**Kick-off: twin-beam gantry welding positioner**

Job shops that weld long frames lose arc time while the crane loads and turns the work. We will sell them a positioner with two tilting beams, each on its own bridge, that travel on one pair of rails. One beam is welded while the other is loaded. We plan ten machines a year, to order.

**Work.** Each beam carries 300 kg. Pieces are up to 2.2 m long, 500 mm wide and 400 mm high, with their centre of mass up to 300 mm above the work face. With the beam level, that face is no higher than 1.5 m.

**Motion.**
- Each beam tilts 90° both ways, a quarter turn within 20 s, and holds its load if power fails.
- Each bridge travels at least 2 m while the other is parked at its end, at 8 m/min or more.
- The two ends of a beam stay abreast within 5 mm in normal travel.
- Work on the two beams must never meet, even after a control fault.

**Site.** An indoor concrete floor with spatter and grinding dust. Everything, moving parts and work included, stays within 5.8 by 5 m. The machine is at most 2.3 m high, because fume arms swing over it. The customer's crane lifts 1 t.

**Connections.** 400 V three-phase, 16 A. The control cabinet is a separate project. Welding current is 400 A at 60% duty, on one beam at a time, and must not pass through bearings or earth conductors.

**Safety.** Crushing gaps follow ISO 13854. An operator anywhere along the rails can stop the machine.

**Cost.** Works cost is at most €48,000 without the cabinet.

**Means.** We have cutting, forming, welding, machining, gear cutting, grinding and painting in house. Regular suppliers cover castings, forgings, rolled sections, heat treatment, plastics, drives and controls.

# The design

**What the loads come to**

At 90° of tilt the work's centre of mass lies 450 mm to the side of the axis, if the work face is 150 mm from it. That takes 300 × 9.81 × 0.45 = 1.32 kN m. The beam's own imbalance adds about 0.07, so the tilt drive must hold 1.4 kN m. I estimate a loaded bridge at 1,120 kg. Rolling at 2% takes 220 N and starting at 0.3 m/s² takes 340 N, or 560 N in all.

**1. Rails apart, beam between them**

A beam held at one end would need only one rail, but 300 kg at 2 m would put 6 kN m into one carriage. I support both ends on rails 3,300 mm apart. Drives and wiring sit in the front carriage, and a plain truck carries the rear. The tilt axis is 1,188 mm up, so the work face is at 1,338 mm.

The girders are 190 mm high I sections in S355, on posts 3,680 mm apart. With both payloads taken at the front rail, two loads of 8.1 kN stand 1,385 mm apart, evenly about mid-span. The moment is 8.1 × 1.15 = 9.3 kN m, which gives 25 MPa and about 2 mm of sag. They are welded from plate because the rear half of each flange runs on 75 mm to the right buffer; a rolled section would need its front corners cut off.

**2. A carriage that can't fall over on one rail**

The front bearing lies 350 mm behind its rail. A second front track would keep the carriage upright, but costs another ground seat. I let the beam do it: each end turns in two 30216 taper roller bearings, back to back, with pressure centres 90 mm apart. With the payload at the front, and the carriage's own weight about 0.2 m behind the rail, they take 4.7 × 0.35 + 3.3 × 0.2 = 2.3 kN m, or 26 kN on each bearing; the 4.7 kN itself brings one of them to 28.

Front wheels have two flanges. Rear wheels are plain, so the truck can float across its track.

**3. Tilting without tipping**

A slewing drive would be compact but expensive. I use a 0.37 kW braked motor, a 4:1 planetary stage, an 80:1 self-locking worm, and an 18-tooth pinion on a 92-tooth gear, module 4. The motor's 2.52 N m becomes 391 N m at the worm wheel and 1.94 kN m at the beam. I rate it at 1.8 kN m; the inverter limits the peak to 2.5. The worm wheel is the limit: it bears 420 N m steadily and 630 briefly, against 508 at the peak.

The motor stands upright in the carriage's tower. The pinion has its own 6211 bearing, so the gearbox doesn't carry the tooth load alone.

That torque tries to tip the carriage on its 440 mm wheelbase. With the payload at the far end, its weight resists 5.1 kN × 0.22 m = 1.1 kN m. Eccentric cam followers under the top flange take the rest: (2.5 − 1.1) / 0.33 = 4.2 kN at peak.

**4. Both ends abreast, with no shaft in the way**

Two electronically matched motors would need another drive and could fight each other. One 0.55 kW worm gearmotor drives both racks through a cross shaft. At the rack pinions' height, the tilting beam and its work would foul that shaft, so it runs along the tilt axis, through hollow trunnions. An 80-tooth wheel and a 40-tooth rack pinion, module 3, bridge the 180 mm down to the rack pinion's axis.

The drive gives 2.2 kN, about four times the need. If the whole 560 N falls on the rear, the 50 × 5 mm tube twists by 0.9 mm at the rack. Lash in four meshes adds 1.3 mm and the stubs about 0.1.

**5. Work that must not meet**

A sensor alone fails with its control. A steel arm on the right bridge's rear truck meets the left truck and keeps the beam axes 1,265 mm apart at buffer contact. The left truck carries the same arm. The corner of the largest work, centred on its beam, reaches √(250² + 550²) = 604 mm, so two corners still miss by 57 mm, or 27 mm with the buffer crushed flat. In normal running the control keeps 1,385 mm, which leaves 2,025 mm of travel for each bridge.

**6. A stiff beam, sized by its ends**

The box is 420 × 300 mm, with a 12 mm top and 6 mm sides and bottom. A dynamic 4.5 kN at mid-span bends it by less than 0.1 mm. Its height comes from the 280 mm end bosses, which take the trunnion and tilt gear. The top has three rows of twelve M12 holes. A small rest supports work from below. It lifts the work by 128 mm, so a piece on it may be only 272 mm high; clamps must take the side load.

**7. Welding current and moving cables**

Two insulated 200 A brushes on the tilt gear collect the return current, and two 25 mm² cables take it to an insulated socket. No cable crosses the tilt joint. An enclosed carrier serves each bridge, with a 100 mm bend for 10 mm cables. A stop rope runs behind each rail, from post to post, and a stop button sits on each carriage.

**8. Making ten a year**

Castings would need patterns that ten sets a year can't repay.
- Frames: laser-cut S355 and S235 plate, welded. Seats that set bearing and gear positions are machined afterwards.
- Covers and legs: laser-cut S235, folded or rolled, with bend radii near the sheet's thickness.
- Tracks: sawn C45 bar in two lengths, dowelled at the joint and screwed from below.
- Wheels: turned 42CrMo4, induction-hardened and ground.
- Gears: hobbed. Pinions are 16MnCr5, case-hardened, with room for the hob to run out.
- Housings, trunnions and shaft ends: turned, with bearing seats ground.
- Bought: gearmotors, racks, bearings, locking assemblies, encoders, switches, brushes, carriers and boxes.

**9. Assembly and service**

1. Level and anchor the posts; fit girders, tracks, racks, trays and legs.
2. Fit wheels, pinions and gearmotors to the carriage.
3. Pass the cross shaft through the beam; its diaphragms guide it. Fit trunnions, tilt gear and housings.
4. Bolt the housings to carriage and truck, then crane the bridge on whole.
5. Set the bridge square and clamp the rear shaft wheel last. Its keyless locking assembly allows any angle.
6. Fit anti-lift plates, arms, wiring and covers; run every axis to its limits.

The gearbox screws stay within reach, so a gearmotor comes off with the beam in place.

**Check against the brief**

- Payload and tilt torque: met, 1.8 kN m against 1.4.
- Work length: met, 2,460 mm usable for 2,200.
- Work face: met, 1,338 mm against 1,500.
- Tilt of 90° each way: met, with stops at 95°; the beam's lowest corner passes 150 mm above the legs.
- Quarter turn: met, 18 s of the 20 allowed.
- Holding without power: self-locking worm and brake; to be tested under load.
- Travel: met, 2,025 mm at 9.9 m/min, against 2,000 at 8.
- Ends abreast: met, about 2.3 mm against 5.
- Work kept apart: 57 mm at buffer contact; to be tested at full speed, when the front ends can run on.
- Space: met, 5.3 × 4.5 m swept and 2.02 m high, within 5.8 × 5 and 2.3.
- Spatter and dust: the tracks have wipers, the racks have brushes and the bearings are sealed; how long these last has to be tested.
- Crane: a bridge is estimated at 820 kg, against 1 t; to be weighed.
- Supply: met, 1.84 kW of motors, which take 2 × (2.4 + 1.4) = 7.6 A at peak, against 16.
- Welding return: missed. The beams aren't insulated from the frame and share one socket, so part of the current can pass through bearings and earth conductors to the other beam's brushes. Each beam needs its own switched return. Two sockets alone won't do, since a plug in the wrong one would send the whole current through the bearings; a changeover that goes with the torch has to be worked out with the cabinet. Cable heating in the closed carrier is to be tested.
- ISO 13854: missed between the beams, where work can close to 177 mm, against 500 for a body, and in several places against 120 for an arm. A safety laser scanner must stop both bridges and both tilts while anyone is between the beams; its place and fields have to be worked out, and it has to be tested in grinding dust. It must also stop the bridges while anyone stands close to either rail: the carriages and trucks run 60 mm above the girders' flanges, and behind the front rail the anti-lift plates pass the base box's lid at 15 mm and the trays at 93, and behind the rear one they pass the posts' caps at 106. At the rear, the beam's end passes the truck's front plate at 77.5 mm; a guard on each truck must fill that gap to 25 mm, and has to be designed. An arm needs 120 mm, and each of the three buffer gaps keeps that in normal running; gaps of 50 mm would give 3 × 70 = 210 mm more travel, but could crush an arm. Beside the beam, the carriage's left cheek, its lower block and both side plates stay 380 mm from the tilt axis, because the beam's corners reach 258 mm; plates that ran on down would leave 82 mm at the cheek and 47 at the side plates. The cheek's rear edge stops 120 mm short of the work, where a wider cheek would leave 45. The front legs end 160 mm below the tow bracket; as high as the girder, they would leave about 20. The beam's end clears the gear guards by 25.5 mm, enough for a finger.
- Stopping along the rails: missed in places. The ropes lie behind each rail and end at its posts, so an operator in front has to reach under the girder. A second rope must run in front of each rail, and all four must reach the rails' ends. Arms that carry them past the posts, clear of the front left stay, and the leads of two more switches have to be worked out.
- Cost: not costed. Plate weldments, induction motors and catalogue bearings serve it, but material, bought parts and hours have to be added up against the €48,000 before release.

One weak spot remains in the structure. The girder's top flange and web flex when a follower pulls at peak torque, which must be measured.

Two legs give the front girder a second hold on the floor. The rear one stands on its posts alone, which are stiff enough for the travel forces: the drive's peak of 3.3 kN bends them by about 0.1 mm, against the 5 mm allowed between a beam's ends. A buffer hit brings 15 J from the bridge and about as much from its motor. If the buffer gives 8 mm, the drive's peak of 3.3 kN adds 3.3 × 8 = 26 J on the way. That makes 2 × 56 / 8 = 14 kN, at 0.94 m above the floor. Each of the two posts holds its half on a lever of 0.51 m: 14 × 0.94 / 2 / 0.51 = 13 kN on two anchors, or 6.5 kN on each. I take 10 kN for an M16 wedge anchor in sound concrete; the customer's floor is to be checked.

The model that follows doesn't yet have the scanner, the truck guards, the further ropes and the separate welding returns. Each of them protects people, so all four hold up its release.

design.py (build123d, millimetres) builds the pieces and their assembly, and ends with product, the parts list, where each made piece names the folder of its shop programs. Its other words: bodies: what moves as one, the first standing still; joins: how the copies of a body hold; joints: a tree, each at 0 in the pose drawn; loops: pins that close a linkage; couples: gears, screws, belts and cables; cables: drawn only; order: each copy with the way it comes from, and how far; show: about six seconds of the product at work; stands: false if it is held, hung or bolted down; mounted: what a wall, door or bench holds; carries: the load of its use; yearly: how many are made in a year; spec: the ratings, loads, sizes and flows of such a product; drives: what moves each axis; tools: tool points with their payload. Part 1 of 4:

FILE: design.py
"""Twin-beam gantry welding positioner: two bridges travel on two rails, and each tilts its box beam."""

import functools
import math

from build123d import *


# ---------------------------------------------------------------- standard sizes
PITCH = {3: 0.5, 4: 0.7, 5: 0.8, 6: 1, 8: 1.25, 10: 1.5, 12: 1.75, 16: 2}  # ISO metric coarse
CLEAR = {3: 3.4, 4: 4.5, 5: 5.5, 6: 6.6, 8: 9, 10: 11, 12: 13.5, 16: 18}  # ISO 273 medium
TAP_DRILL = {3: 2.5, 4: 3.3, 5: 4.2, 6: 5, 8: 6.8, 10: 8.5, 12: 10.2}
HEAD = {3: 5.5, 4: 7, 5: 8.5, 6: 10, 8: 13, 10: 16, 12: 18}  # ISO 4762
COUNTERBORE = {8: (15, 9), 10: (18, 11)}
HEXAGON = {6: (10, 4, 5.2), 8: (13, 5.3, 6.8), 10: (16, 6.4, 8.4), 12: (18, 7.5, 10.8), 16: (24, 10, 14.8)}  # across flats, head, nut
BUTTON = {5: (9.5, 2.75), 6: (10.5, 3.3), 8: (14, 4.4), 10: (17.5, 5.5)}  # ISO 7380
SUNK_HEAD = 22.4  # ISO 10642 M10
SLIP, PRESS = 0.03, 0.02  # taken off a shaft that is pushed into its bore by hand, and off the ground N6 seat of a turning outer ring
CLINCH = (6.4, 0.9, 8.7, 2)  # M5 self-clinching nut: its shank and its body, across and high
HUB_KEYWAY = 3.3  # DIN 6885, 8 to 12 wide
LEAD_IN = 0.8  # chamfer at the mouth of a seat


def mirrored(*points):
    """The points, and their mirror images across x = 0."""
    return [(side * p[0], *p[1:]) for side in (-1, 1) for p in points]


def corners(x, y):
    return mirrored((x, -y), (x, y))


def polar(radius, angle):
    return radius * math.cos(math.radians(angle)), radius * math.sin(math.radians(angle))


def bolt_circle(diameter, count, start=0.0):
    return [polar(diameter / 2, start + 360 * k / count) for k in range(count)]


def shifted(points, x, y):
    return [(p[0] + x, p[1] + y) for p in points]


def row(count, pitch, middle=0.0):
    return [middle + pitch * (k - (count - 1) / 2) for k in range(count)]


# ---------------------------------------------------------------- rails and posts
GAUGE = 3300
RAIL_LENGTH = 4000
MIDDLE = 75  # the travel is centred right of the girder's middle, so that the wheels stay on the track at both buffers
GIRDER_END = RAIL_LENGTH / 2 + MIDDLE  # the web and the flanges' rear halves run on to the right buffer
GIRDER_Z, GIRDER_HEIGHT, GIRDER_WIDTH = 730, 190, 200  # HEA 200, welded from plate
FLANGE, WEB = 10, 6
GIRDER_TOP = GIRDER_Z + GIRDER_HEIGHT
TRACK_WIDTH, TRACK_HEIGHT = 60, 50
SKIM, FOLLOWER_WAY = 0.5, 18  # the track's seat and the anti-lift rollers' way are ground this deep after welding
TRACK_Z = GIRDER_TOP - SKIM
TRACK_TOP = TRACK_Z + TRACK_HEIGHT
TRACK_LEFT, TRACK_RIGHT = 2030, 2340  # the right length runs out past the girder
TRACK_HOLES = [(x, 18 * (-1) ** k) for k, x in enumerate(row(20, 200))]
TRACK_PINS, TRACK_PIN = mirrored((40, -18)), (8, 30)  # dowels keep the two lengths in line at their joint
MODULE, FACE, GEAR_Y = 3, 30, 68  # travel gearing and its plane behind the track
RACK_PITCH, RACK_TEETH, RACK_HEIGHT = math.pi * MODULE, 424, 30
RACK_LENGTH = RACK_TEETH * RACK_PITCH
RACK_HOLES, RACK_HOLE_Z, RACK_HOLE_D = row(16, 250), 11, 10
RACK_Z = GIRDER_TOP + 1  # the rack is set up to 1 higher or lower on its screws, for its mesh
SEAT_WIDTH, SEAT_HEIGHT = 20, 25
END_PLATE = 12
BUFFER_D, BUFFER_LENGTH, BUFFER_AT = 40, 30, (128, 212)
POST_X = (-1790, 1890)
POST_DEPTH, POST_WIDTH, POST_PLATE = 360, 170, 12  # IPE 360, welded from plate
POST_Y = (POST_DEPTH - GIRDER_WIDTH) / 2
POST_HEIGHT = GIRDER_Z - 2 * POST_PLATE
POST_BOLTS = corners(50, 55)
FOOT, ANCHORS, JACKS = (560, 480), corners(230, 190), corners(230, 130)
ROPE_AT, ROPE_OUT, ROPE_SCREWS = (15, 678), 20, [(0, -20), (0, 20)]  # a stop rope runs behind each rail, from post to post

# ---------------------------------------------------------------- yellow legs and their stays
LEG_SHEET, LEG_BEND, LEG_RAKE, LEG_FOOT = 5, 5, 14, 850
LEG_KNEE, LEG_STEP = (668, 440), ((86, 517), (0, 436))
LEG_TOP = [(612, 790, 25), (86, 790, 10)]  # an arm's 120 and more below the tow bracket
LEG_HOLES = [(523, 475), (561, 475), (451, 570), (300, 670), (25, 30), (745, 30), (805, 30)]
LEG_NOTCHES = (-10, 80, 135)  # along the raked flange
LEG_ANCHORS, LEG_ANCHOR_Y = (-300, 300), 45
LEG_VENT, LEG_SLOTS, LEG_SLOT_PITCH, LEG_SLOT_SLOPE = (225, 725, 765), 9, 25, 52  # left edge, foot and top of the field
STAY_SHEET, STAY_BEND, STAY_WIDTH, STAY_TAB = 10, 12, 80, 50
STAY_U, STAY_V, STAY_SCREWS, STAY_BOLTS = 543, 700, (-21, 21), (-55, 55)
# hand, heel of the foot, turn about z, rail that it braces, x of its bolts there
LEGS = {"front left": (-1, (-2350, -190), -50, 0, -1955), "front right": (1, (920, 480), 180, 0, 1460)}

# ---------------------------------------------------------------- bridge; heights count from the tilt axis
DRIVE_TEETH, SYNC_TEETH, IDLER_TEETH, DRIVE_ANGLE = 30, 80, 40, 153
TILT_MODULE, TILT_TEETH, PINION_TEETH, BACKLASH = 4, 92, 18, 0.16
IDLER_Z = -MODULE * (SYNC_TEETH + IDLER_TEETH) / 2
DRIVE_AT = polar(MODULE * (SYNC_TEETH + DRIVE_TEETH) / 2, DRIVE_ANGLE)
PINION_Z = TILT_MODULE * (TILT_TEETH + PINION_TEETH) / 2
AXIS_Z = RACK_Z + RACK_HEIGHT - MODULE + MODULE * IDLER_TEETH / 2 - IDLER_Z
BRIDGE_X = {1: -102 * RACK_PITCH, 2: 176 * RACK_PITCH}
WHEEL_D, WHEEL_FLANGE_D, WHEEL_WIDTH, AXLE_D = 125, 145, 82, 35
WHEEL_Z = TRACK_TOP + WHEEL_D / 2 - AXIS_Z
WHEEL_GAP, WHEEL_LEAD, WHEEL_BORE = TRACK_WIDTH + 1, 2, 64  # each flange opens by the lead toward its rim
WHEEL_X = {"carriage": 220, "truck": 170}
WHEEL_BEARING, IDLER_BEARING, SHAFT_BEARING, TILT_BEARING = (35, 72, 17), (25, 52, 20.6), (30, 62, 20), (55, 100, 21)  # 6207, 3205, 2206, 6211
WHEEL_SEAT, IDLER_SEAT = WHEEL_BEARING[1] - PRESS, IDLER_BEARING[1] - PRESS
WALL, WALL_IN, SKIRT_Z = 15, 45, GIRDER_TOP + 60 - AXIS_Z
WALL_OUT = WALL_IN + WALL
KEEPER, KEEPER_Z, KEEPER_SCREWS = (80, 30, 8), 27.6, (-25, 25)
RACK_TOP = RACK_Z + RACK_HEIGHT - AXIS_Z
BLOCK, BLOCK_X, BLOCK_Z, BLOCK_SCREWS = (36, 45), 115, (RACK_TOP + 4, -137), (-190, -154)  # the blocks keep fingers out of the rack's mesh
SWEEP_Z, SWEEP_SCREWS = -215, (-9, 9)  # a brush on each block sweeps the rack
HANGER_Y, HANGER_HALF, HANGER_Z = WALL_OUT + BLOCK[1], 135, (-352, -132)
STRIKER = (50, 10)
FOLLOWER_D, FOLLOWER_X, FOLLOWER_COLLAR, FOLLOWER_THROW = 35, 110, 20, 1  # KRE35: its eccentric sets it against the top flange without play
FOLLOWER_Z = GIRDER_TOP - FLANGE + SKIM - FOLLOWER_D / 2 - AXIS_Z
WIPER_SCREWS, WIPER_Z = (-20, 20), -193

# carriage
SIDE_IN, SIDE = 305, 15
SIDE_OUT = SIDE_IN + SIDE
DECK_Z, SILL_Z, TOWER_Z, TOWER_FRONT, TOWER_BACK, TOWER_ROUND = 231, 158, 783, 40, 500, 70
TOWER_KNEE = (TOWER_FRONT, DECK_Z + 2 + TOWER_FRONT + WALL_OUT)
FRONT_WALL_TOP = -82
BAND, BAND_WIDTH, BAND_BEND, BAND_END = 6, 40, 10, 380
RAMP_WIDTH, RAMP_RUN = 50, (10, 125)  # beside each band, down the slope from its knee
CHEEK, CHEEK_GAP, LIFT_AT, LIFT_D = 20, 20, (426, 673), 60  # the cheek is on the left side only
CHEEK_SPACERS, CHEEK_BLOCK_AT = [(140, 695), (50, 202)], (432, 302)
CHEEK_FOOT, SIDE_FOOT, CHEEK_BACK = 170, 230, 580  # an arm's 120 from the beam's corners, and from the work's end
TIE, TIE_Y, TIE_HEIGHT = 12, 65, 70
EAR, TOP_LUGS = 25, (235, 350)
TOWER_BLOCK_X, TOWER_BLOCK_Z = 225, (715, 768, 793)  # foot, step over the band, top; on the right side only
NECK_IN, NECK, NECK_END, NECK_FOOT = 200, 10, 442, -150
HAND_HOLE, HAND_HOLE_D = ((267, 100), (332, 100)), 60
STRIP, STRIP_AT, STRIP_SCREWS = (44, 270, 10), (18, -34), (-110, -28, 54)
STOP_AT, STOP_SCREWS = (235, 360), (-44, 44)

# beam and its bearings; s counts outward from a beam's end
BEAM_WIDTH, BEAM_HEIGHT, BEAM_TOP, BEAM_SKIN, BEAM_END = 420, 300, 12, 6, 15
FACING = 1.5  # taken off each seat of the tilt axis after welding
BOSS_D, BOSS, BOSS_LAP = 280, 25 - FACING, 7  # it keeps the beam's end more than a finger's 25 from the guards
SEAT_S, BULKHEAD, BULKHEAD_FOOT, BULKHEAD_TOP = 54, 25, -135, 303
BEAM_Y = (446, GAUGE - WALL_OUT - SEAT_S)
BEAM_MIDDLE, BEAM_SPAN = sum(BEAM_Y) / 2, BEAM_Y[1] - BEAM_Y[0] - 2 * (BOSS + BEAM_END)
BULKHEAD_Y = BEAM_Y[0] - SEAT_S
DIAPHRAGMS = row(4, 600, BEAM_MIDDLE)  # between the rows of work holes
SHAFT_GUIDE, DIAPHRAGM_HOLES = 64, (130, mirrored((118, 0)))  # the middle holes lead the cross shaft through the beam
WORK_HOLES = [(x, y) for x in row(3, 140) for y in row(12, 200, 100)]  # work may lie from y = 700 on, which is behind the cheek
REST_Y, REST_D, REST_HEIGHT, REST_PAD = -600, 30, 116, (115, 12)
# Each trunnion turns in two 30216 taper roller bearings, back to back. The nut clamps the cones on a spacer that is ground for 0.03 of preload.
TRUNNION_D, CUP_D, TAPER, CONE, CUP = 80, 140, 28.25, 26, 22  # bore, outside, and the widths of bearing, cone and cup
JOURNAL, CUP_SEAT, RIB_D = TRUNNION_D - 0.02, CUP_D - PRESS, 124  # the cones slide on g6, the cups are pressed into N6
TRUNNION_FLANGE, TRUNNION_BOLTS, TRUNNION_PIN = (180, 22), bolt_circle(150, 8, 22.5), (0, 75)
SEAL, SPACER_LENGTH, SLEEVE_LENGTH, LOCK_NUT = (95, CUP_D, 12), 38, 15, 18
CONE_S = (52, 52 + 2 * CONE + SPACER_LENGTH)  # the cones' back faces
RIB_S, NUT_S = (CONE_S[0] + TAPER, CONE_S[1] - TAPER), CONE_S[1] + SLEEVE_LENGTH
TRUNNION_BORE, TRUNNION_PILOT, TRUNNION_END = 60, 100, NUT_S + LOCK_NUT + 2
HOUSING_D, HOUSING_FLANGE, HOUSING_S, HOUSING_BOLTS = 166, 216, (36, NUT_S), bolt_circle(190, 8, 22.5)
RING_SCREWS, HEAD_SCREWS = bolt_circle(70, 3), mirrored((13, -75))
TILT_GEAR, TILT_BOSS, TILT_RECESS = 50, 6, 290
TILT_BOLTS, TILT_PINS, TILT_SWITCH_R = bolt_circle(250, 8, 22.5), mirrored((125, 0)), 160
TILT_RANGE, TILT_STOP, STOP_PIN, STOP_PIN_R = 90, 95, (25, 50), 127  # a pin at the foot of the gear meets one of two in the bulkhead
TILT_SWITCHES = mirrored(polar(TILT_SWITCH_R, TILT_STOP - 90))  # each is open from 2 degrees past the range up to the stop
STOP_PINS = mirrored(polar(STOP_PIN_R, TILT_STOP - 90 + 2 * math.degrees(math.asin(STOP_PIN[0] / 2 / STOP_PIN_R))))
BRUSHES, BRUSH_D, BRUSH_HOLE, BRUSH_SCREWS = mirrored(polar(TILT_SWITCH_R, 30)), 25, 36, mirrored((27, 0))  # the welding return, on the gear's rim
TILT_RIM_Y = BEAM_Y[0] - TILT_BOSS

# gearmotors: centre distance, half size, worm's height over the face, hollow shaft's ends, bore, key, spigot, input face
# Of a face's eight taps, those four take screws that no gear hides, so a gearmotor comes off with the beam in place.
TRAVEL_BOX = dict(centres=63, half=72, middle=85, hollow=(20, 144), bore=30, key=(8, 7, 56), spigot=80, face=130, thread=8, reach=95,
                  taps=bolt_circle(110, 8), bolts=[polar(55, a) for a in (45, 135, 225, 270)])
TILT_BOX = dict(centres=-90, half=103, middle=72, hollow=(2, 142), bore=40, key=(12, 8, 110), spigot=110, face=160, thread=10, reach=130,
                taps=bolt_circle(135, 8, 22.5), bolts=[polar(67.5, a) for a in (-22.5, 67.5, 112.5, 202.5)])
TRAVEL_RATIO, TILT_WORM_RATIO, PLANET_RATIO, PLANET_LENGTH = 40, 80, 4, 80
MOTOR_RPM, TRAVEL_MOTOR_TORQUE, TILT_MOTOR_TORQUE = 1400, 3.75, 2.52
DRIVE_SHOULDER = GEAR_Y + FACE - WALL_IN + TRAVEL_BOX["hollow"][0]
DRIVE_CLIP = DRIVE_SHOULDER + TRAVEL_BOX["hollow"][1] - TRAVEL_BOX["hollow"][0]
PINION_SHOULDER = TILT_RIM_Y - BULKHEAD_Y + BULKHEAD + TILT_BOX["hollow"][0]
PINION_CLIP = PINION_SHOULDER + TILT_BOX["hollow"][1] - TILT_BOX["hollow"][0]
PINION_FACE, PINION_COLLAR, SPIGOT_DEPTH = 45, 61.5, 4
PINION_SEAT = TILT_RIM_Y - BULKHEAD_Y  # the pinion has a bearing of its own in the bulkhead, from here on
ENCODER_SCREWS = mirrored((43, 0))

# cross shaft
# Its gears are clamped without keys, the rear one last, when the bridge stands square on its rails.
SHAFT_D, SHAFT_WALL, STUB_D, STUB_LENGTH, STUB_COLLAR, STUB_SPIGOT, STUB_SHOULDER, HUB = 50, 5, 30, 95, 16, 80, 38, (90, 38)
SHAFT_Y = (GEAR_Y + HUB[1] - 1, BEAM_Y[1] + TRUNNION_END - SHAFT_BEARING[2])
LOCK_D, LOCK_LENGTH, LOCK_FLANGE = 55, 31, (62, 8)  # locking assembly 30 x 55
UNIT_D, UNIT_SPIGOT, UNIT_BOLTS = 125, 80, bolt_circle(100, 4, 45)  # piloted flange unit UCFC206

# rear truck
TRUCK_HALF, TRUCK_END, TRUCK_TOP, TRUCK_SHOULDER = 250, 10, 8, 13
EAR_TIP, ARM_TIP, ARM, ARM_FOOT = -385, -985, 20, -185
ARM_SCREWS, ARM_BUFFER_Z = shifted(corners(36, 48), -324, -62), -112
HOOD, HOOD_BEND, HOOD_HALF, HOOD_DEPTH, HOOD_Z = 3, 3, 137, 88, (-135, 130)
HOOD_SCREWS = shifted(corners(170, 70), 0, 10)

# covers
SHEET, BEND = 3, 3
COVER_FRONT, COVER_ROUND, COVER_FLAT, COVER_SWEEP = -200, 387, 50, 40
COVER_TOP, COVER_SCREW_Z, COVER_SCREW_X = DECK_Z + SHEET, 215, 288
COVER_HOLES, COVER_HOLE_D = mirrored((132, -170)), 40
COVER_KINK = COVER_FLAT / 2 + (COVER_ROUND + SHEET / 2) * math.tan(math.radians(COVER_SWEEP / 2))
LID_SCREWS = [(x, WALL_IN + WALL / 2) for x in row(3, 200)]
GUARD_Y, GUARD_HALF, GUARD_TOP, GUARD_FOOT = 52, 260, 807, 335
GUARD_SHOULDER, GUARD_SCREW_X, GUARD_SCREW_Z = ((222, 708), (130, 776)), 242, (372, 655)
GUARD_SLOTS, GUARD_SLOT, GUARD_FIELD, GUARD_ARCH = row(31, 15), 4, (393, 560), (510, 380, 18)  # arch: crown, radius, width
DECK, DECK_Y, DECK_SCREWS = 2, (62, 216), shifted(corners(NECK_IN + NECK / 2, 55), 0, 150)
PINION_HOOD_SCREWS = mirrored((188, BULKHEAD_Y - BULKHEAD / 2))
TILT_GUARD_HALF, TILT_GUARD_FOOT, TILT_GUARD_SCREWS = 194, -190, mirrored((120, -122))
RING_D, RING_SPLIT = TILT_RECESS + 6, 1  # hood and guard close in a ring round the gear's boss, and part at the axis
SHIELD_HALF, SHIELD_Z, SHIELD_SCREWS = NECK_IN - 3, (HANGER_Z[1] + 2, SILL_Z - 2), mirrored((178, -105), (178, 135))

# wiring
TRAY_LENGTH, TRAY_Y, TRAY_X, TRAY_SCREWS, TRAY_SCREW_Y = 1950, (72, 250), 985, row(3, 620), 86
TRAY_TOP = GIRDER_Z + FLANGE + SHEET
SENSOR_D, MOTOR_LEAD_D = 5, 11.5
CARRIER, CARRIER_Y, CARRIER_BEND, CARRIER_FIXED, CARRIER_TOWED = (72, 28), 200, 100, 735, 78  # 58 x 21 inside, with two dividers
CARRIED = {"control in": (-23, 10), "travel in": (-10, 8), "tilt in": (-1, 8), "left return": (12, 10), "right return": (23, 10)}  # place across, diameter
HOLDER, HOLDER_SCREWS = (34, 80, 22), [(0, -25), (0, 25)]  # length, width, height of its middle
GRIP, GRIP_GAP, GRIP_SCREWS, GROMMET = (14, 80), 36, [(0, -34), (0, 34)], 9
TOW, TOW_HALF, TOW_SCREWS = 4, 98, mirrored((25, -217))
TOW_Z = TRAY_TOP + 2 * CARRIER_BEND - AXIS_Z
SWITCH_X, SWITCH_Z, SWITCH_LENGTH, SWITCH_PROUD = (-12.5, 12.5), -335, 40, 2
FLAG, FLAG_WIDTH, FLAG_SCREWS, FLAG_SCREW_Z = 4, 140, (-50, 50), 790  # it holds the limit switch until the buffer is flat
APPROACH_AT, APPROACH_SCREWS, TARGET = (62, -325), mirrored((15, 0)), (40, 50)  # bridge 1 has the distance sensor, bridge 2 its target
GROMMETS = {"left switch": (SWITCH_X[0], 160), "right switch": (SWITCH_X[1], 160), "approach": (APPROACH_AT[0], 140)}
CABLE_HOLES, WALL_BUSH = [(165, 46), (-150, -40)], (26, 32, 38, 65)  # the bush's bore, shank, rim and length
CARRIAGE_EARTH, RAIL_EARTH, BASE_GLAND = (-175, -50), (MIDDLE - 130, 40), (-50, 32)
GLAND, LUG = (16, 19, 25), (1.5, 20, 7)  # thread, across flats, length; palm, reach, barrel
BASE_BOX, BASE_BOX_Y, BASE_BOX_SCREWS, BASE_PORT_Z = (360, 124, 72), 173, corners(150, 40), 50
ROPE_SOCKETS = {"front": (128, 18), "rear": (150, 40)}
JUNCTION, JUNCTION_Y, JUNCTION_SCREWS = (360, 124, 72), 152, corners(166, 38)
BOX_WALL, BOX_LID = 4, 6
# No plug fits another's socket: the two motors' differ in their coding, and the 24 V plugs in their size. Thread, body, length:
PLUGS = {"Power plug": (20, 24, 55), "Tilt plug": (20, 24, 55), "Control plug": (25, 28, 60), "Sensor plug": (16, 18, 42)}
PLUG_OF = {"travel in": "Power plug", "travel motor": "Power plug", "tilt in": "Tilt plug", "tilt motor": "Tilt plug", "control in": "Control plug"}
SOCKET_X, SOCKET_ROWS = (-135, -90, -45, 45, 90, 135), {128: ("travel encoder", "left switch", "right switch", "approach", "control in", "right tilt"),
                                                        192: ("left tilt", "tilt encoder", "earth", "travel in", "tilt in", "travel motor")}
UNDER_SOCKETS = {name: (x, y) for y, names in SOCKET_ROWS.items() for name, x in zip(names, SOCKET_X)}
EARTH_INLET = UNDER_SOCKETS.pop("earth")
SIDE_SOCKETS, SIDE_SOCKET_Z = {"tilt motor": 132, "stop": 175}, 40

# ranges: 120 of overtravel, which is room for an arm, lies before each buffer
OVERTRAVEL = 120
TRAVEL_END = RAIL_LENGTH / 2 - BUFFER_LENGTH - HANGER_HALF - STRIKER[1] - OVERTRAVEL  # each way from the middle
NEAREST = -ARM_TIP + BUFFER_LENGTH + TRUCK_HALF + OVERTRAVEL
# Running outward, a bridge's leading switch meets the flag 15 before the range ends (home), and the other 10 after it (limit).
FLAG_X = [MIDDLE + side * (TRAVEL_END + 10 + FLAG_WIDTH / 2) + x for side, x in zip((-1, 1), reversed(SWITCH_X))]


# ---------------------------------------------------------------- turned outlines: (radius, z, chamfer), anticlockwise
def wheel_outline(flanged):
    half, seat, tread = WHEEL_WIDTH / 2, WHEEL_SEAT / 2, WHEEL_D / 2
    rib, gap, rim = half - WHEEL_BEARING[2], WHEEL_GAP / 2, WHEEL_FLANGE_D / 2
    flanges = [(rim, -half, 1), (rim, -gap - WHEEL_LEAD), (tread, -gap), (tread, gap), (rim, gap + WHEEL_LEAD), (rim, half, 1)]
    outside = flanges if flanged else [(tread, -half, 2), (tread, half, 2)]
    return [(seat, -half, 1), *outside, (seat, half, 1), (seat, rib), (WHEEL_BORE / 2, rib), (WHEEL_BORE / 2, -rib), (seat, -rib)]


def ring_outline(bore, outside, length, edge=0.5):
    return [(bore / 2, 0, edge), (outside / 2, 0, edge), (outside / 2, length, edge), (bore / 2, length, edge)]


def grooved(radius, root, start, width):
    return [(radius, start), (root, start), (root, start + width), (radius, start + width)]


def tip(module, teeth):
    return module * (teeth + 2) / 2


AXLE_LENGTH = 2 * WALL_OUT + 15
AXLE = [(0, 0), ((AXLE_D - SLIP) / 2, 0, 1), ((AXLE_D - SLIP) / 2, AXLE_LENGTH - 0.5, 1), (0, AXLE_LENGTH - 0.5)]
WHEEL_SPACER = ring_outline(35.2, 46, WALL_IN - WHEEL_WIDTH / 2 - 0.3, 0.3)
WHEEL_SLEEVE = ring_outline(35.2, 44, WHEEL_WIDTH - 2 * WHEEL_BEARING[2], 0.3)
IDLER_SHOULDER = (FACE - IDLER_BEARING[2]) / 2
IDLER_CLIP = IDLER_SHOULDER + IDLER_BEARING[2]
IDLER_GROOVE, DRIVE_GROOVE, PINION_GROOVE = (27.5, 2.15), (14.3, 1.6), (18.75, 1.85)  # radius and width: DIN 472 52, DIN 471 30 and 40
NUT_RELIEF, IDLER_THREAD, REST_THREAD = (38.4, NUT_S - 3, 4), 22, 22
IDLER_BORE = [(23.5, 0), (23, 0.5), (23, IDLER_SHOULDER), (IDLER_SEAT / 2, IDLER_SHOULDER), *grooved(IDLER_SEAT / 2, IDLER_GROOVE[0], IDLER_CLIP, IDLER_GROOVE[1]),
              (IDLER_SEAT / 2, FACE - 0.5), (IDLER_SEAT / 2 + 0.5, FACE)]
IDLER = [(tip(MODULE, IDLER_TEETH), 0), (tip(MODULE, IDLER_TEETH), FACE), *reversed(IDLER_BORE)]
IDLER_PIN_LENGTH = GEAR_Y + IDLER_CLIP - WALL_IN - 1  # short of the wall's face, so that its screw clamps the inner ring
IDLER_PIN = [(0, -5), (16, -5, 0.5), (16, 0), (12.5 - SLIP / 2, 0), (12.5 - SLIP / 2, IDLER_PIN_LENGTH, 1), (0, IDLER_PIN_LENGTH)]
IDLER_SPACER = ring_outline(25.2, 33, GEAR_Y + IDLER_SHOULDER - WALL_OUT, 0.3)
IDLER_CAP = ring_outline(CLEAR[10], 36, 10)
SYNC_GEAR = [(LOCK_D / 2, 0, 1), (tip(MODULE, SYNC_TEETH), 0), (tip(MODULE, SYNC_TEETH), FACE), (HUB[0] / 2, FACE), (HUB[0] / 2, HUB[1], 1), (LOCK_D / 2, HUB[1], 1)]
STUB_PILOT = SHAFT_D - 2 * SHAFT_WALL - 0.05  # in the tube's H8 bore
STUB = [(0, -STUB_COLLAR - STUB_SPIGOT), (STUB_PILOT / 2, -STUB_COLLAR - STUB_SPIGOT, 1), (STUB_PILOT / 2, -STUB_COLLAR), (SHAFT_D / 2, -STUB_COLLAR),
        (SHAFT_D / 2, (STUB_SHOULDER - SHAFT_D) / 2), (STUB_SHOULDER / 2, 0), ((STUB_D - SLIP) / 2, 0), ((STUB_D - SLIP) / 2, STUB_LENGTH, 1), (0, STUB_LENGTH)]
SHAFT_SPACER = ring_outline(30.2, STUB_SHOULDER, GAUGE + GEAR_Y + HUB[1] - LOCK_LENGTH - SHAFT_Y[1] - SHAFT_BEARING[2], 0.3)
DRIVE_PINION = [(0, 0), (tip(MODULE, DRIVE_TEETH), 0), (tip(MODULE, DRIVE_TEETH), FACE), (22, FACE), (20, FACE + 2), (20, DRIVE_SHOULDER, 0.5), (15 - SLIP / 2, DRIVE_SHOULDER),
                *grooved(15 - SLIP / 2, DRIVE_GROOVE[0], DRIVE_CLIP, DRIVE_GROOVE[1]), (15 - SLIP / 2, DRIVE_CLIP + 6, 1), (6 - SLIP / 2, DRIVE_CLIP + 6), (6 - SLIP / 2, DRIVE_CLIP + 30, 0.5), (0, DRIVE_CLIP + 30)]
PINION_JOURNAL = TILT_BEARING[0] + 0.02  # m5
TILT_PINION = [(0, 0), (tip(TILT_MODULE, PINION_TEETH), 0), (tip(TILT_MODULE, PINION_TEETH), PINION_FACE), (PINION_COLLAR / 2, PINION_FACE), (PINION_COLLAR / 2, PINION_SEAT),
               (PINION_JOURNAL / 2, PINION_SEAT), (PINION_JOURNAL / 2, PINION_SHOULDER, 1), (20 - SLIP / 2, PINION_SHOULDER),
               *grooved(20 - SLIP / 2, PINION_GROOVE[0], PINION_CLIP, PINION_GROOVE[1]), (20 - SLIP / 2, PINION_CLIP + 7, 1), (0, PINION_CLIP + 7)]
SHAFT_SEAT_S = TRUNNION_END - SHAFT_BEARING[2] - 3  # 62 H7: the cross shaft's rear bearing floats in it, and it centres the encoder's ring at the front
TRUNNION = [(TRUNNION_BORE / 2, -8, 1), ((TRUNNION_PILOT - SLIP) / 2, -8, 1), ((TRUNNION_PILOT - SLIP) / 2, 0), (TRUNNION_FLANGE[0] / 2 - 0.1, 0, 1),
            (TRUNNION_FLANGE[0] / 2 - 0.1, TRUNNION_FLANGE[1], 1), (SEAL[0] / 2, TRUNNION_FLANGE[1]), (SEAL[0] / 2, CONE_S[0], 1.5), (JOURNAL / 2, CONE_S[0]),
            (JOURNAL / 2, NUT_RELIEF[1]), *grooved(TRUNNION_D / 2, *NUT_RELIEF)[1:], (TRUNNION_D / 2, TRUNNION_END, 1.5), (SHAFT_BEARING[1] / 2, TRUNNION_END, 0.5),
            (SHAFT_BEARING[1] / 2, SHAFT_SEAT_S), (TRUNNION_BORE / 2, SHAFT_SEAT_S)]
HOUSING = [(CUP_SEAT / 2, HOUSING_S[0], 1), (HOUSING_FLANGE / 2, HOUSING_S[0], 1), (HOUSING_FLANGE / 2, SEAT_S + FACING, 0.5), (HOUSING_D / 2 - 0.06, SEAT_S + FACING),
           (HOUSING_D / 2 - 0.06, SEAT_S + BULKHEAD), (HOUSING_D / 2 - 1, SEAT_S + BULKHEAD + 4), (HOUSING_D / 2 - 1, HOUSING_S[1], 1), (CUP_SEAT / 2, HOUSING_S[1], 1),
           (CUP_SEAT / 2, RIB_S[1]), (RIB_D / 2, RIB_S[1]), (RIB_D / 2, RIB_S[0]), (CUP_SEAT / 2, RIB_S[0])]
INNER_SPACER, SEAL_SLEEVE = ring_outline(80.2, 94, SPACER_LENGTH), ring_outline(80.05, SEAL[0], SLEEVE_LENGTH, 1)
GUARD_SPACER = ring_outline(CLEAR[8], 18, TIE_Y - GUARD_Y - SHEET, 0.3)
STOP_SHANK = STOP_PIN[0] + 0.04  # s6, pressed into H7
STOP_PIN_OUTLINE = [(0, 0), (STOP_SHANK / 2, 0, 1.5), (STOP_SHANK / 2, STOP_PIN[1], 1.5), (0, STOP_PIN[1])]
REST_POST = [(0, 0), (REST_D / 2, 0, 0.5), (REST_D / 2, REST_HEIGHT, 0.5), (0, REST_HEIGHT)]


# ---------------------------------------------------------------- sketches and features
WAYS = {"+x": (1, 0, 0), "-x": (-1, 0, 0), "+y": (0, 1, 0), "-y": (0, -1, 0), "+z": (0, 0, 1), "-z": (0, 0, -1)}
LOW, HIGH = (Align.CENTER, Align.CENTER, Align.MIN), (Align.CENTER, Align.CENTER, Align.MAX)


def outline(*points):
    """A closed outline through (x, y), or (x, y, radius) for a rounded corner."""
    with BuildSketch() as sketch:
        with BuildLine():
            Polyline(*[p[:2] for p in points], close=True)
        make_face()
        for p in points:
            if len(p) > 2:
                fillet(sketch.vertices().sort_by_distance((*p[:2], 0))[0], p[2])
    return sketch.sketch


def panel(x0, x1, y0, y1, radius=0):
    return outline(*[(x, y, radius)[:3 if radius else 2] for x, y in ((x0, y0), (x1, y0), (x1, y1), (x0, y1))])


def centred(width, height, radius=0):
    return panel(-width / 2, width / 2, -height / 2, height / 2, radius)


def symmetric(*right):
    """The corners of an outline whose right half is given from the bottom up."""
    return [*right, *[(-p[0], *p[1:]) for p in reversed(right)]]


def bent(thickness, *points):
    """The section of a strip along a centre line; each inner point has its bend's inside radius."""
    line = [Vector(p[:2]) for p in points]
    ways = [(b - a).normalized() for a, b in zip(line, line[1:])]
    sides = {1: [], -1: []}
    for k, at in enumerate(line):
        before, after = ways[max(k - 1, 0)], ways[min(k, len(ways) - 1)]
        mitre = Vector(-before.Y - after.Y, before.X + after.X) * (thickness / 2 / (1 + before.dot(after)))
        for side in sides:
            corner = at + mitre * side
            radius = [points[k][2] + thickness * (side * before.cross(after).Z < 0)] if len(points[k]) > 2 else []
            sides[side].append((corner.X, corner.Y, *radius))
    return outline(*sides[-1], *reversed(sides[1]))


def chamfered(points):
    """A turned outline with each chamfered corner replaced by its two ends."""
    result = []
    for before, p, after in zip([points[-1], *points], points, [*points[1:], points[0]]):
        for other in (before, after) if len(p) > 2 else (p,):
            share = p[2] / math.dist(p[:2], other[:2]) if len(p) > 2 else 0
            result.append((p[0] + (other[0] - p[0]) * share, p[1] + (other[1] - p[1]) * share))
    return result


def turned(points):
    return Plane.XZ * outline(*chamfered(points))


def teeth(module, count):
    """A 20 degree involute spur gear with a tooth on +x."""
    pitch = module * count / 2
    base, top, root = pitch * math.cos(math.radians(20)), pitch + module, pitch - 1.25 * module

    def involute(radius):
        angle = math.acos(min(base / radius, 1))
        return math.degrees(math.tan(angle) - angle)

    def half(radius):
        return math.degrees((math.pi * module / 2 - BACKLASH) / (2 * pitch)) + involute(pitch) - involute(radius)

    start = max(base, root + 0.1 * module)
    flank, toe = (start, pitch, top), half(start) + math.degrees((0.1 if base > root + module / 2 else 0.03) * module / root)
    edges = []
    for k in range(count):
        at, step = 360 * k / count, 360 / count
        rising, falling = ([polar(r, at + side * half(r)) for r in flank] for side in (-1, 1))
        edges += [Edge.make_line(polar(root, at - toe), rising[0]), Edge.make_three_point_arc(*rising), Edge.make_line(rising[-1], falling[-1]),
                  Edge.make_three_point_arc(*falling[::-1]), Edge.make_line(falling[0], polar(root, at + toe)), Edge.make_line(polar(root, at + toe), polar(root, at + step - toe))]
    return Face(Wire(edges))


def holes(points, d, depth=None, on=Plane.XY):
    """Holes through the part, or from the plane down to a depth."""
    with Locations(on), Locations(*points):
        if depth:
            Cylinder(d / 2, depth, align=HIGH, mode=Mode.SUBTRACT)
        else:
            Hole(d / 2)


def tapped(points, d, depth, on):
    """Blind threads, drilled three pitches deeper."""
    holes(points, d, depth, on)
    holes(points, TAP_DRILL[d], depth + 3 * PITCH[d], on)


def seats(points, d, *mouths, depth=None):
    """H7 bores through the part, or to a depth, with a lead-in on each of these planes."""
    holes(points, d, depth, mouths[0] if depth else Plane.XY)
    for mouth in mouths:
        with Locations(*[Plane((*p, mouth.origin.Z), z_dir=mouth.z_dir) for p in points]):
            Cone(d / 2 - LEAD_IN, d / 2 + LEAD_IN, 2 * LEAD_IN, align=HIGH, mode=Mode.SUBTRACT)


def counterbored(points, d, start):
    """Clearance holes whose counterbores run up from z = start."""
    holes(points, CLEAR[d])
    holes(points, *COUNTERBORE[d], level(start + COUNTERBORE[d][1]))


def housing_seat(face):
    """The faced seat of a bearing housing, with its H7 bore and its screws' holes."""
    holes([(0, 0)], HOUSING_FLANGE + 2, FACING, face)
    seats([(0, 0)], HOUSING_D, face.offset(-FACING))
    holes(HOUSING_BOLTS, CLEAR[10])


def slots(ends, width, depth, on=Plane.XY):
    """Round-ended slots up from a plane, each between two centres."""
    with BuildSketch(on) as sketch:
        for a, b in ends:
            with Locations(((a[0] + b[0]) / 2, (a[1] + b[1]) / 2)):
                SlotCenterToCenter(math.dist(a, b), width, rotation=math.degrees(math.atan2(b[1] - a[1], b[0] - a[0])))
    extrude(sketch.sketch, depth, mode=Mode.SUBTRACT)


def keyway(shaft, key, at):
    """The DIN 6885 A seat on the +x side of a shaft along z."""
    with BuildSketch(Plane.YZ.offset(key_floor(shaft, key))) as sketch:
        with Locations((0, at)):
            SlotOverall(key[2], key[0], rotation=90)
    extrude(sketch.sketch, key[1], mode=Mode.SUBTRACT)


def key_floor(shaft, key):
    return shaft / 2 - key[1] + 3


def hub_keyway(bore, key, start, length):
    extrude(Plane.XY.offset(start) * panel(0, bore / 2 + HUB_KEYWAY, -key[0] / 2, key[0] / 2), length, mode=Mode.SUBTRACT)


def level(z):
    return Plane.XY.offset(z)


def facing(way, at=(0, 0, 0)):
    """A plane at a point whose z looks along an axis; its x is the product's x, or y where it looks along x."""
    return Plane(at, (0, 1, 0) if "x" in way else (1, 0, 0), WAYS[way])


UNDERSIDE = facing("-z")


def flange_plane(a, b, angle, thickness, radius):
    """The outer face of a flange bent up from the edge a to b, with its origin in the middle of the bend's end."""
    along, up, turn = (Vector(b) - Vector(a)).normalized(), Vector(0, 0, 1), math.radians(angle)
    normal = up * math.cos(turn) - along.cross(up) * math.sin(turn)
    return Plane((Vector(a) + Vector(b)) / 2 + (up - normal) * (thickness + radius), -along, normal)


def fold(a, b, length, angle, thickness, radius, taper=0, on=Plane.XY):
    """Bends a flange up from the edge a to b of a sheet that lies to the edge's left."""
    half, root, end = math.dist(a, b) / 2, on.location * flange_plane(a, b, 0, thickness, radius).location, on.location * flange_plane(a, b, angle, thickness, radius).location
    hinge = Axis((0, 0, thickness + radius), (1, 0, 0)).located(root)
    revolve(root * (Plane.XZ * panel(-half, half, 0, thickness)), hinge, angle)
    extrude(end * outline(*symmetric((half, 0), (half - taper, length, 3))), thickness, dir=Plane(end).z_dir)
    return Plane(end)


def disc(d, z0, z1, at=(0, 0), on=Plane.XY, mode=Mode.ADD):
    with Locations(on), Locations((*at, z0)):
        Cylinder(d / 2, z1 - z0, align=LOW, mode=mode)


def hexagon(flats, z0, z1):
    with BuildSketch(level(z0)) as sketch:
        RegularPolygon(flats / 2, 6, major_radius=False)
    extrude(sketch.sketch, z1 - z0)


# ---------------------------------------------------------------- rails
def girder_flange():
    left, half = -RAIL_LENGTH / 2, GIRDER_WIDTH / 2
    return outline((left, -half), (-left, -half), (GIRDER_END, MIDDLE - half), (GIRDER_END, half), (left, half))


TRACK_SEAT, ROLLER_WAY = (-TRACK_WIDTH / 2 - 1, TRACK_WIDTH / 2 + 1), (GIRDER_WIDTH / 2 - FOLLOWER_WAY, GIRDER_WIDTH / 2)


def make_top_flange():
    with BuildPart() as part:
        extrude(girder_flange(), FLANGE)
        for strip, z in ((TRACK_SEAT, FLANGE - SKIM), (ROLLER_WAY, 0)):
            extrude(level(z) * panel(-GIRDER_END, GIRDER_END, *strip), SKIM, mode=Mode.SUBTRACT)
        holes(TRACK_HOLES, CLEAR[10])
        holes(TRACK_PINS, TRACK_PIN[0])
    return part.part


def make_bottom_flange():
    with BuildPart() as part:
        extrude(girder_flange(), FLANGE)
        holes([p for x in POST_X for p in shifted(POST_BOLTS, x, 0)], CLEAR[16])
        holes([(x, y) for x in sorted({leg[4] for leg in LEGS.values()}) for y in STAY_BOLTS], CLEAR[12])
        holes(shifted(mirrored(*[(TRAY_X + x, TRAY_SCREW_Y) for x in TRAY_SCREWS]), MIDDLE, 0), CLEAR[6])
        holes([RAIL_EARTH], 6)
    return part.part


def make_girder_web():
    with BuildPart() as part:
        extrude(panel(-RAIL_LENGTH / 2, GIRDER_END, FLANGE, GIRDER_HEIGHT - FLANGE), WEB)
        holes([(x + dx, FLAG_SCREW_Z - GIRDER_Z) for x in FLAG_X for dx in FLAG_SCREWS], 5)
    return part.part


def make_rack_seat():
    with BuildPart() as part:
        extrude(panel(-RAIL_LENGTH / 2, RAIL_LENGTH / 2, 0, SEAT_HEIGHT), SEAT_WIDTH)
        holes([(x, RACK_Z - GIRDER_TOP + RACK_HOLE_Z) for x in RACK_HOLES], 8)
    return part.part


def make_end_plate():
    under_track = GIRDER_HEIGHT - 2
    with BuildPart() as part:
        extrude(outline((-WEB / 2, 0), (GIRDER_WIDTH / 2, 0), (155, 170, 20), (155, 238, 10), (50, 238, 5), (50, under_track), (-WEB / 2, under_track)), END_PLATE)
        holes([BUFFER_AT], 8)
    return part.part


def make_buffer_post():
    """Carries the left buffer in from its end plate."""
    with BuildPart() as part:
        disc(BUFFER_D, 0, MIDDLE)
        tapped([(0, 0)], 8, 14, level(MIDDLE))
    return part.part


def track(x0, x1):
    with BuildPart() as part:
        extrude(panel(x0, x1, -TRACK_WIDTH / 2, TRACK_WIDTH / 2), TRACK_HEIGHT)
        tapped([(x, -y) for x, y in TRACK_HOLES if x0 < x < x1], 10, 24, UNDERSIDE)
        holes([(x, -y) for x, y in TRACK_PINS if x0 < x < x1], TRACK_PIN[0], TRACK_PIN[1] - 5, UNDERSIDE)
    return part.part


def make_left_track():
    return track(-TRACK_LEFT, 0)


def make_right_track():
    return track(0, TRACK_RIGHT)


def make_rack():
    """Module 3, 20 degrees, 30 x 30."""
    # two butted lengths of 1998 are drawn as one
    slope, root = math.tan(math.radians(20)), RACK_HEIGHT - 2.25 * MODULE
    crest = (RACK_PITCH / 2 - BACKLASH) / 2 - MODULE * slope
    foot = crest + 2.25 * MODULE * slope
    flanks = [(x + dx, y) for x in row(RACK_TEETH, -RACK_PITCH) for dx, y in ((foot, root), (crest, RACK_HEIGHT), (-crest, RACK_HEIGHT), (-foot, root))]
    with BuildPart() as part:
        extrude(outline((-RACK_LENGTH / 2, 0), (RACK_LENGTH / 2, 0), (RACK_LENGTH / 2, root), *flanks, (-RACK_LENGTH / 2, root)), FACE)
        holes([(x, RACK_HOLE_Z) for x in RACK_HOLES], RACK_HOLE_D)
        counterbored([(x, RACK_HOLE_Z) for x in RACK_HOLES], 8, 0)
    return part.part


def make_post_flange():
    with BuildPart() as part:
        extrude(panel(-POST_WIDTH / 2, POST_WIDTH / 2, 0, POST_HEIGHT), FLANGE)
        holes(shifted(ROPE_SCREWS, ROPE_AT[0], ROPE_AT[1] - POST_PLATE), 5)
    return part.part


def make_post_web():
    with BuildPart() as part:
        extrude(panel(FLANGE - POST_DEPTH / 2, POST_DEPTH / 2 - FLANGE, 0, POST_HEIGHT), WEB)
    return part.part


def make_post_foot():
    with BuildPart() as part:
        extrude(centred(*FOOT, 10), POST_PLATE)
        holes(ANCHORS, CLEAR[16])
        holes(JACKS, 12)
    return part.part


def make_post_cap():
    with BuildPart() as part:
        extrude(centred(POST_WIDTH + 20, POST_DEPTH + 20, 5), POST_PLATE)
        holes(shifted(POST_BOLTS, 0, -POST_Y), CLEAR[16])
    return part.part


# ---------------------------------------------------------------- legs
def between(a, b, start, end):
    """The stretch of the line a to b that keeps these distances from its ends."""
    length = math.dist(a, b)
    return [(a[0] + (b[0] - a[0]) * s / length, a[1] + (b[1] - a[1]) * s / length) for s in (start, length - end)]


LEG_SOLE = between((0, 0), (LEG_FOOT, 0), 10, 10)


def make_leg():
    """A raked plate with its foot and three stiffening flanges folded to the inside."""
    left, foot, top = LEG_VENT
    run = 1 / math.tan(math.radians(LEG_SLOT_SLOPE))
    starts = [left + LEG_SLOT_PITCH * (k + 1) for k in range(LEG_SLOTS)]
    rises = [min(top - foot, (x - left) / run) for x in starts]
    with BuildPart() as part:
        extrude(outline((0, 0), (LEG_FOOT, 0), LEG_KNEE, *LEG_TOP, *LEG_STEP), LEG_SHEET)
        holes(LEG_HOLES, 9)
        holes([(STAY_U + x, STAY_V) for x in STAY_SCREWS], CLEAR[8])
        slots([((x, foot), (x - rise * run, foot + rise)) for x, rise in zip(starts, rises)], 7, LEG_SHEET)
        sole = fold(*LEG_SOLE, 70, 90 + LEG_RAKE, LEG_SHEET, LEG_BEND, taper=30)
        holes([(x, LEG_ANCHOR_Y) for x in LEG_ANCHORS], CLEAR[12], LEG_SHEET, sole.offset(LEG_SHEET))
        rake = fold(*between((LEG_FOOT, 0), LEG_KNEE, 45, 8), 34, 90, LEG_SHEET, LEG_BEND)
        slots([((x, 17), (x, 40)) for x in LEG_NOTCHES], 9, LEG_SHEET, rake)
        fold(*between(*LEG_STEP, 12, 8), 26, 90, LEG_SHEET, LEG_BEND)
        fold(*between(LEG_STEP[1], (0, 0), 8, 30), 26, 90, LEG_SHEET, LEG_BEND)
    return part.part


def make_mirrored_leg():
    with BuildPart() as part:
        add(mirror(make_leg(), Plane.YZ, mode=Mode.PRIVATE))
    return part.part


RAKE = math.radians(LEG_RAKE)
LEG_LIFT = (LEG_SHEET + LEG_BEND) * (1 + math.sin(RAKE))
STAY_ROOT = (-STAY_WIDTH / 2, 0), (STAY_WIDTH / 2, 0)


def leg_place(site):
    return Pos(*LEGS[site][1]) * Rot(0, 0, LEGS[site][2]) * Plane((0, 0, LEG_LIFT), (-1, 0, 0), (0, math.cos(RAKE), -math.sin(RAKE))).location


def stay_place(site):
    hand, heel, turn = LEGS[site][:3]
    inward = LEG_SHEET / math.cos(RAKE) + (GIRDER_Z - LEG_LIFT) * math.tan(RAKE) + (STAY_SHEET + STAY_BEND) * math.tan(math.radians(90 - LEG_RAKE) / 2)
    return Pos(*heel) * Rot(0, 0, turn) * Plane((-hand * STAY_U, inward, GIRDER_Z), (-1, 0, 0), (0, 0, -1)).location


def stay_screws(site):
    return [leg_place(site) * Pos(LEGS[site][0] * (STAY_U + x), STAY_V) * Rot(180, 0, 0) for x in STAY_SCREWS]


def stay(site):
    """A strap from the leg's back to the underside of the girder."""
    local, neck = stay_place(site).inverse(), Vector(0, 70)
    bolts = sorted(((local * Pos(LEGS[site][4], LEGS[site][3] + y, GIRDER_Z)).position for y in STAY_BOLTS), key=lambda p: p.length)
    with BuildPart() as part:
        with BuildSketch():
            add(panel(*(x for x, _ in STAY_ROOT), 0, neck.Y))
            for a, b in ((neck, bolts[0]), bolts):
                SlotCenterPoint(((a.X + b.X) / 2, (a.Y + b.Y) / 2), (b.X, b.Y), STAY_WIDTH)
        extrude(amount=STAY_SHEET)
        holes([(p.X, p.Y) for p in bolts], CLEAR[12])
        fold(*STAY_ROOT, STAY_TAB, 90 - LEG_RAKE, STAY_SHEET, STAY_BEND)
        for screw in stay_screws(site):
            holes([(0, 0)], 8, LEG_SHEET + STAY_SHEET + 1, Plane(local * screw))
    return part.part


def make_front_left_stay():
    return stay("front left")


def make_front_right_stay():
    return stay("front right")


# ---------------------------------------------------------------- carriage weldment; walls lie in x and height, sides in y and height
def axles(end):
    return mirrored((WHEEL_X[end], WHEEL_Z))


def keeper_screws(end):
    return [(x + dx, z + KEEPER_Z) for x, z in axles(end) for dx in KEEPER_SCREWS]


def make_front_wall():
    with BuildPart() as part:
        extrude(panel(-SIDE_IN, SIDE_IN, SKIRT_Z, FRONT_WALL_TOP), WALL)
        seats(axles("carriage"), AXLE_D, level(WALL))
        holes(keeper_screws("carriage") + COVER_HOLES, 8)
        holes([(0, IDLER_Z)], 22)  # the key's way to the idler screw
    return part.part


def make_drive_wall():
    with BuildPart() as part:
        extrude(panel(-SIDE_IN, SIDE_IN, SKIRT_Z, DECK_Z), WALL)
        seats(axles("carriage"), AXLE_D, level(WALL))
        seats([(0, IDLER_Z)], IDLER_BEARING[0], UNDERSIDE)
        seats([(0, 0)], UNIT_SPIGOT, level(WALL))
        holes(UNIT_BOLTS, 10)
        seats([DRIVE_AT], TRAVEL_BOX["spigot"], level(WALL))
        counterbored(shifted(TRAVEL_BOX["bolts"], *DRIVE_AT), 8, 0)
        holes(CABLE_HOLES, WALL_BUSH[1])
        holes(SHIELD_SCREWS, 6)
        tapped([(x, -WALL / 2) for x, _ in LID_SCREWS], 6, 14, facing("+y", (0, DECK_Z, 0)))
    return part.part


def make_bulkhead():
    """Carries the front bearing housing, the tilt gearmotor and its pinion's bearing, the tilt stops and the earth brushes."""
    with BuildPart() as part:
        extrude(outline(*symmetric((NECK_IN, BULKHEAD_FOOT), (NECK_IN, SILL_Z), (SIDE_IN, SILL_Z), (SIDE_IN, BULKHEAD_TOP))), BULKHEAD)
        housing_seat(UNDERSIDE)
        seats([(0, PINION_Z)], TILT_BEARING[1], UNDERSIDE)
        seats([(0, PINION_Z)], TILT_BOX["spigot"], level(BULKHEAD), depth=SPIGOT_DEPTH)
        counterbored(shifted(TILT_BOX["bolts"], 0, PINION_Z), 10, 0)
        holes(TILT_SWITCHES, 12)
        holes(STOP_PINS, STOP_PIN[0])
        holes(BRUSHES, BRUSH_HOLE)
        tapped([CARRIAGE_EARTH, *TILT_GUARD_SCREWS, *[p for brush in BRUSHES for p in shifted(BRUSH_SCREWS, *brush)]], 6, 12, level(BULKHEAD))
        tapped([(x, -BULKHEAD / 2) for x, _ in PINION_HOOD_SCREWS], 6, 14, facing("+y", (0, BULKHEAD_TOP, 0)))
    return part.part

def make_neck_side():
    with BuildPart() as part:
        extrude(outline((WALL_OUT, SKIRT_Z + 5), (170, SKIRT_Z + 5, 20), (260, NECK_FOOT, 60), (NECK_END, NECK_FOOT, 5), (NECK_END, SILL_Z), (WALL_OUT, SILL_Z)), NECK)
        slots([HAND_HOLE], HAND_HOLE_D, NECK)
        tapped([(y, -NECK / 2) for x, y in DECK_SCREWS if x > 0], 5, 12, facing("+y", (0, SILL_Z, 0)))
    return part.part


def make_side_plate():
    with BuildPart() as part:
        extrude(outline((-WALL_OUT, SKIRT_Z), (WALL_OUT, SKIRT_Z), (WALL_OUT, SILL_Z), (BULKHEAD_Y, SILL_Z), (BULKHEAD_Y, SIDE_FOOT, 10), (TOWER_BACK, SIDE_FOOT, 10), (TOWER_BACK, TOWER_Z - 15, TOWER_ROUND), (BAND_END, TOWER_Z),
                        (TOWER_FRONT, TOWER_Z, TOWER_ROUND), (*TOWER_KNEE, BAND_BEND), (-WALL_OUT, DECK_Z + 2)), SIDE)
        extrude(outline((168, 408, 8), (260, 408, 8), (260, 463, 8), (310, 463, 8), (310, 588, 8), (168, 588, 8)), SIDE, mode=Mode.SUBTRACT)
        extrude(panel(185, 255, 263, 308, 15), SIDE, mode=Mode.SUBTRACT)
        holes([(282, 622)], 30)
        holes([LIFT_AT], LIFT_D)
        holes([(STRIP_AT[0], STRIP_AT[1] + z) for z in STRIP_SCREWS], 10)
        holes([(y, WIPER_Z) for y in WIPER_SCREWS], 6)
        holes([(STOP_AT[0] + y, STOP_AT[1]) for y in STOP_SCREWS], 5)
    return part.part


def make_cheek():
    with BuildPart() as part:
        extrude(outline((CHEEK_BACK, CHEEK_FOOT, 5), (515, 775, 85), (310, 770, 400), (52, 730, 40), (45, 658, 5), (330, 658, 40), (378, 247, 20),
                        (-15, 247, 25), (-WALL_OUT, 195, 15), (-WALL_OUT, CHEEK_FOOT, 5)), CHEEK)
        holes([LIFT_AT], LIFT_D)
        holes([(LIFT_AT[0] + y, LIFT_AT[1]) for y in (-48, 48)], 8)  # M8, one each side of the lifting eye
    return part.part


def make_cheek_spacer():
    with BuildPart() as part:
        extrude(centred(100, 50, 8), CHEEK_GAP)
    return part.part


def make_cheek_block():
    with BuildPart() as part:
        extrude(centred(100, 140, 8), CHEEK_GAP)
    return part.part


def make_lifting_bush():
    with BuildPart() as part:
        disc(130, 0, CHEEK_GAP)
        holes([(0, 0)], LIFT_D)
    return part.part


def make_edge_band():
    """Stiffens the side plate's front and top edge."""
    half, mitre = BAND / 2, BAND / 2 * math.tan(math.radians(22.5))
    with BuildPart() as part:
        extrude(bent(BAND, (BAND_END, TOWER_Z - half), (TOWER_FRONT + half, TOWER_Z - half, TOWER_ROUND - BAND), (TOWER_FRONT + half, TOWER_KNEE[1] - mitre, BAND_BEND),
                     (-WALL_OUT + 4 + half, DECK_Z + 6 - mitre)), BAND_WIDTH)
    return part.part


def make_ramp_plate():
    with BuildPart() as part:
        extrude(panel(-RAMP_WIDTH / 2, RAMP_WIDTH / 2, *RAMP_RUN), BAND)
    return part.part


def make_tower_block():
    (foot, step, top), band = TOWER_BLOCK_Z, SIDE_IN - BAND_WIDTH
    with BuildPart() as part:
        extrude(outline((TOWER_BLOCK_X, foot), (band, foot), (band, step), (SIDE_IN, step), (SIDE_IN, top), (TOWER_BLOCK_X, top)), TIE_Y - TOWER_FRONT)
    return part.part


def make_tower_tie():
    with BuildPart() as part:
        extrude(centred(2 * SIDE_IN, TIE_HEIGHT), TIE)
        holes(mirrored((GUARD_SCREW_X, 0)), 8)
    return part.part


def make_guard_lug():
    with BuildPart() as part:
        extrude(outline((-20, -22, 10), (SIDE_IN - GUARD_SCREW_X, -22), (SIDE_IN - GUARD_SCREW_X, 22), (-20, 22, 10)), TIE)
        holes([(0, 0)], 8)
    return part.part


def make_crane_ear():
    foot = GUARD_SCREW_Z[1] + TIE_HEIGHT / 2
    with BuildPart() as part:
        extrude(outline((TIE_Y, foot), (190, foot, 20), (215, 797, 20), (TIE_Y, 797, 50)), EAR)
        holes([(140, 738)], 36)
    return part.part


def make_top_lug():
    with BuildPart() as part:
        extrude(outline((-22, 0), (22, 0), (22, 45, 6), (-22, 45, 6)), EAR)
    return part.part


def make_hanger_block():
    half, rack = BLOCK[0] / 2, GEAR_Y + FACE / 2
    with BuildPart() as part:
        extrude(panel(-half, half, *BLOCK_Z), BLOCK[1])
        tapped([(0, -z) for z in BLOCK_SCREWS], 12, 24, UNDERSIDE)
        for way, side in (("-x", -1), ("+x", 1)):
            tapped([(SWEEP_Z, y) for y in SWEEP_SCREWS], 6, 12, facing(way, (side * half, 0, HANGER_Y - rack)))
    return part.part


def make_bumper_strip():
    with BuildPart() as part:
        with BuildSketch():
            SlotOverall(STRIP[1], STRIP[0], rotation=90)
        extrude(amount=STRIP[2])
        holes([(0, z) for z in STRIP_SCREWS], CLEAR[10])
    return part.part


# ---------------------------------------------------------------- covers
def cover_y(x, inset):
    """Where the cover's slanted ends lie, at that depth inside its face."""
    sweep = math.radians(COVER_SWEEP)
    return COVER_FRONT + SHEET / 2 + (x - COVER_KINK) * math.tan(sweep) + (inset - SHEET / 2) / math.cos(sweep)


def cover_kink(inset):
    return COVER_KINK - (inset - SHEET / 2) * math.tan(math.radians(COVER_SWEEP / 2)), COVER_FRONT + inset, COVER_ROUND + SHEET - inset


def cover_screws():
    """Planes on the cover's face at its three upper screws."""
    out = polar(1, COVER_SWEEP - 90)
    return [facing("-y", (0, COVER_FRONT, COVER_SCREW_Z)),
            *[Plane((side * COVER_SCREW_X, cover_y(COVER_SCREW_X, 0), COVER_SCREW_Z), (-out[1], side * out[0], 0), (side * out[0], out[1], 0)) for side in (-1, 1)]]


def make_cover():
    edge = SIDE_IN - SHEET / 2
    right = [(COVER_KINK, COVER_FRONT + SHEET / 2, COVER_ROUND), (edge, cover_y(edge, SHEET / 2), BEND), (edge, -WALL_OUT - 1)]
    radius = COVER_ROUND + SHEET
    with BuildPart() as part:
        extrude(level(SKIRT_Z) * bent(SHEET, *[(-p[0], *p[1:]) for p in reversed(right)], *right), COVER_TOP - SKIRT_Z)
        for plane in cover_screws():
            holes([(0, 0)], CLEAR[5], SHEET + 1, plane)
        for x, z in COVER_HOLES:  # the key's way to the lower screws
            sine = (x - math.copysign(COVER_FLAT / 2, x)) / radius
            cosine = math.sqrt(1 - sine * sine)
            holes([(0, 0)], COVER_HOLE_D, 2 * SHEET, Plane((x, COVER_FRONT + radius * (1 - cosine), z), z_dir=(sine, -cosine, 0)))
    return part.part
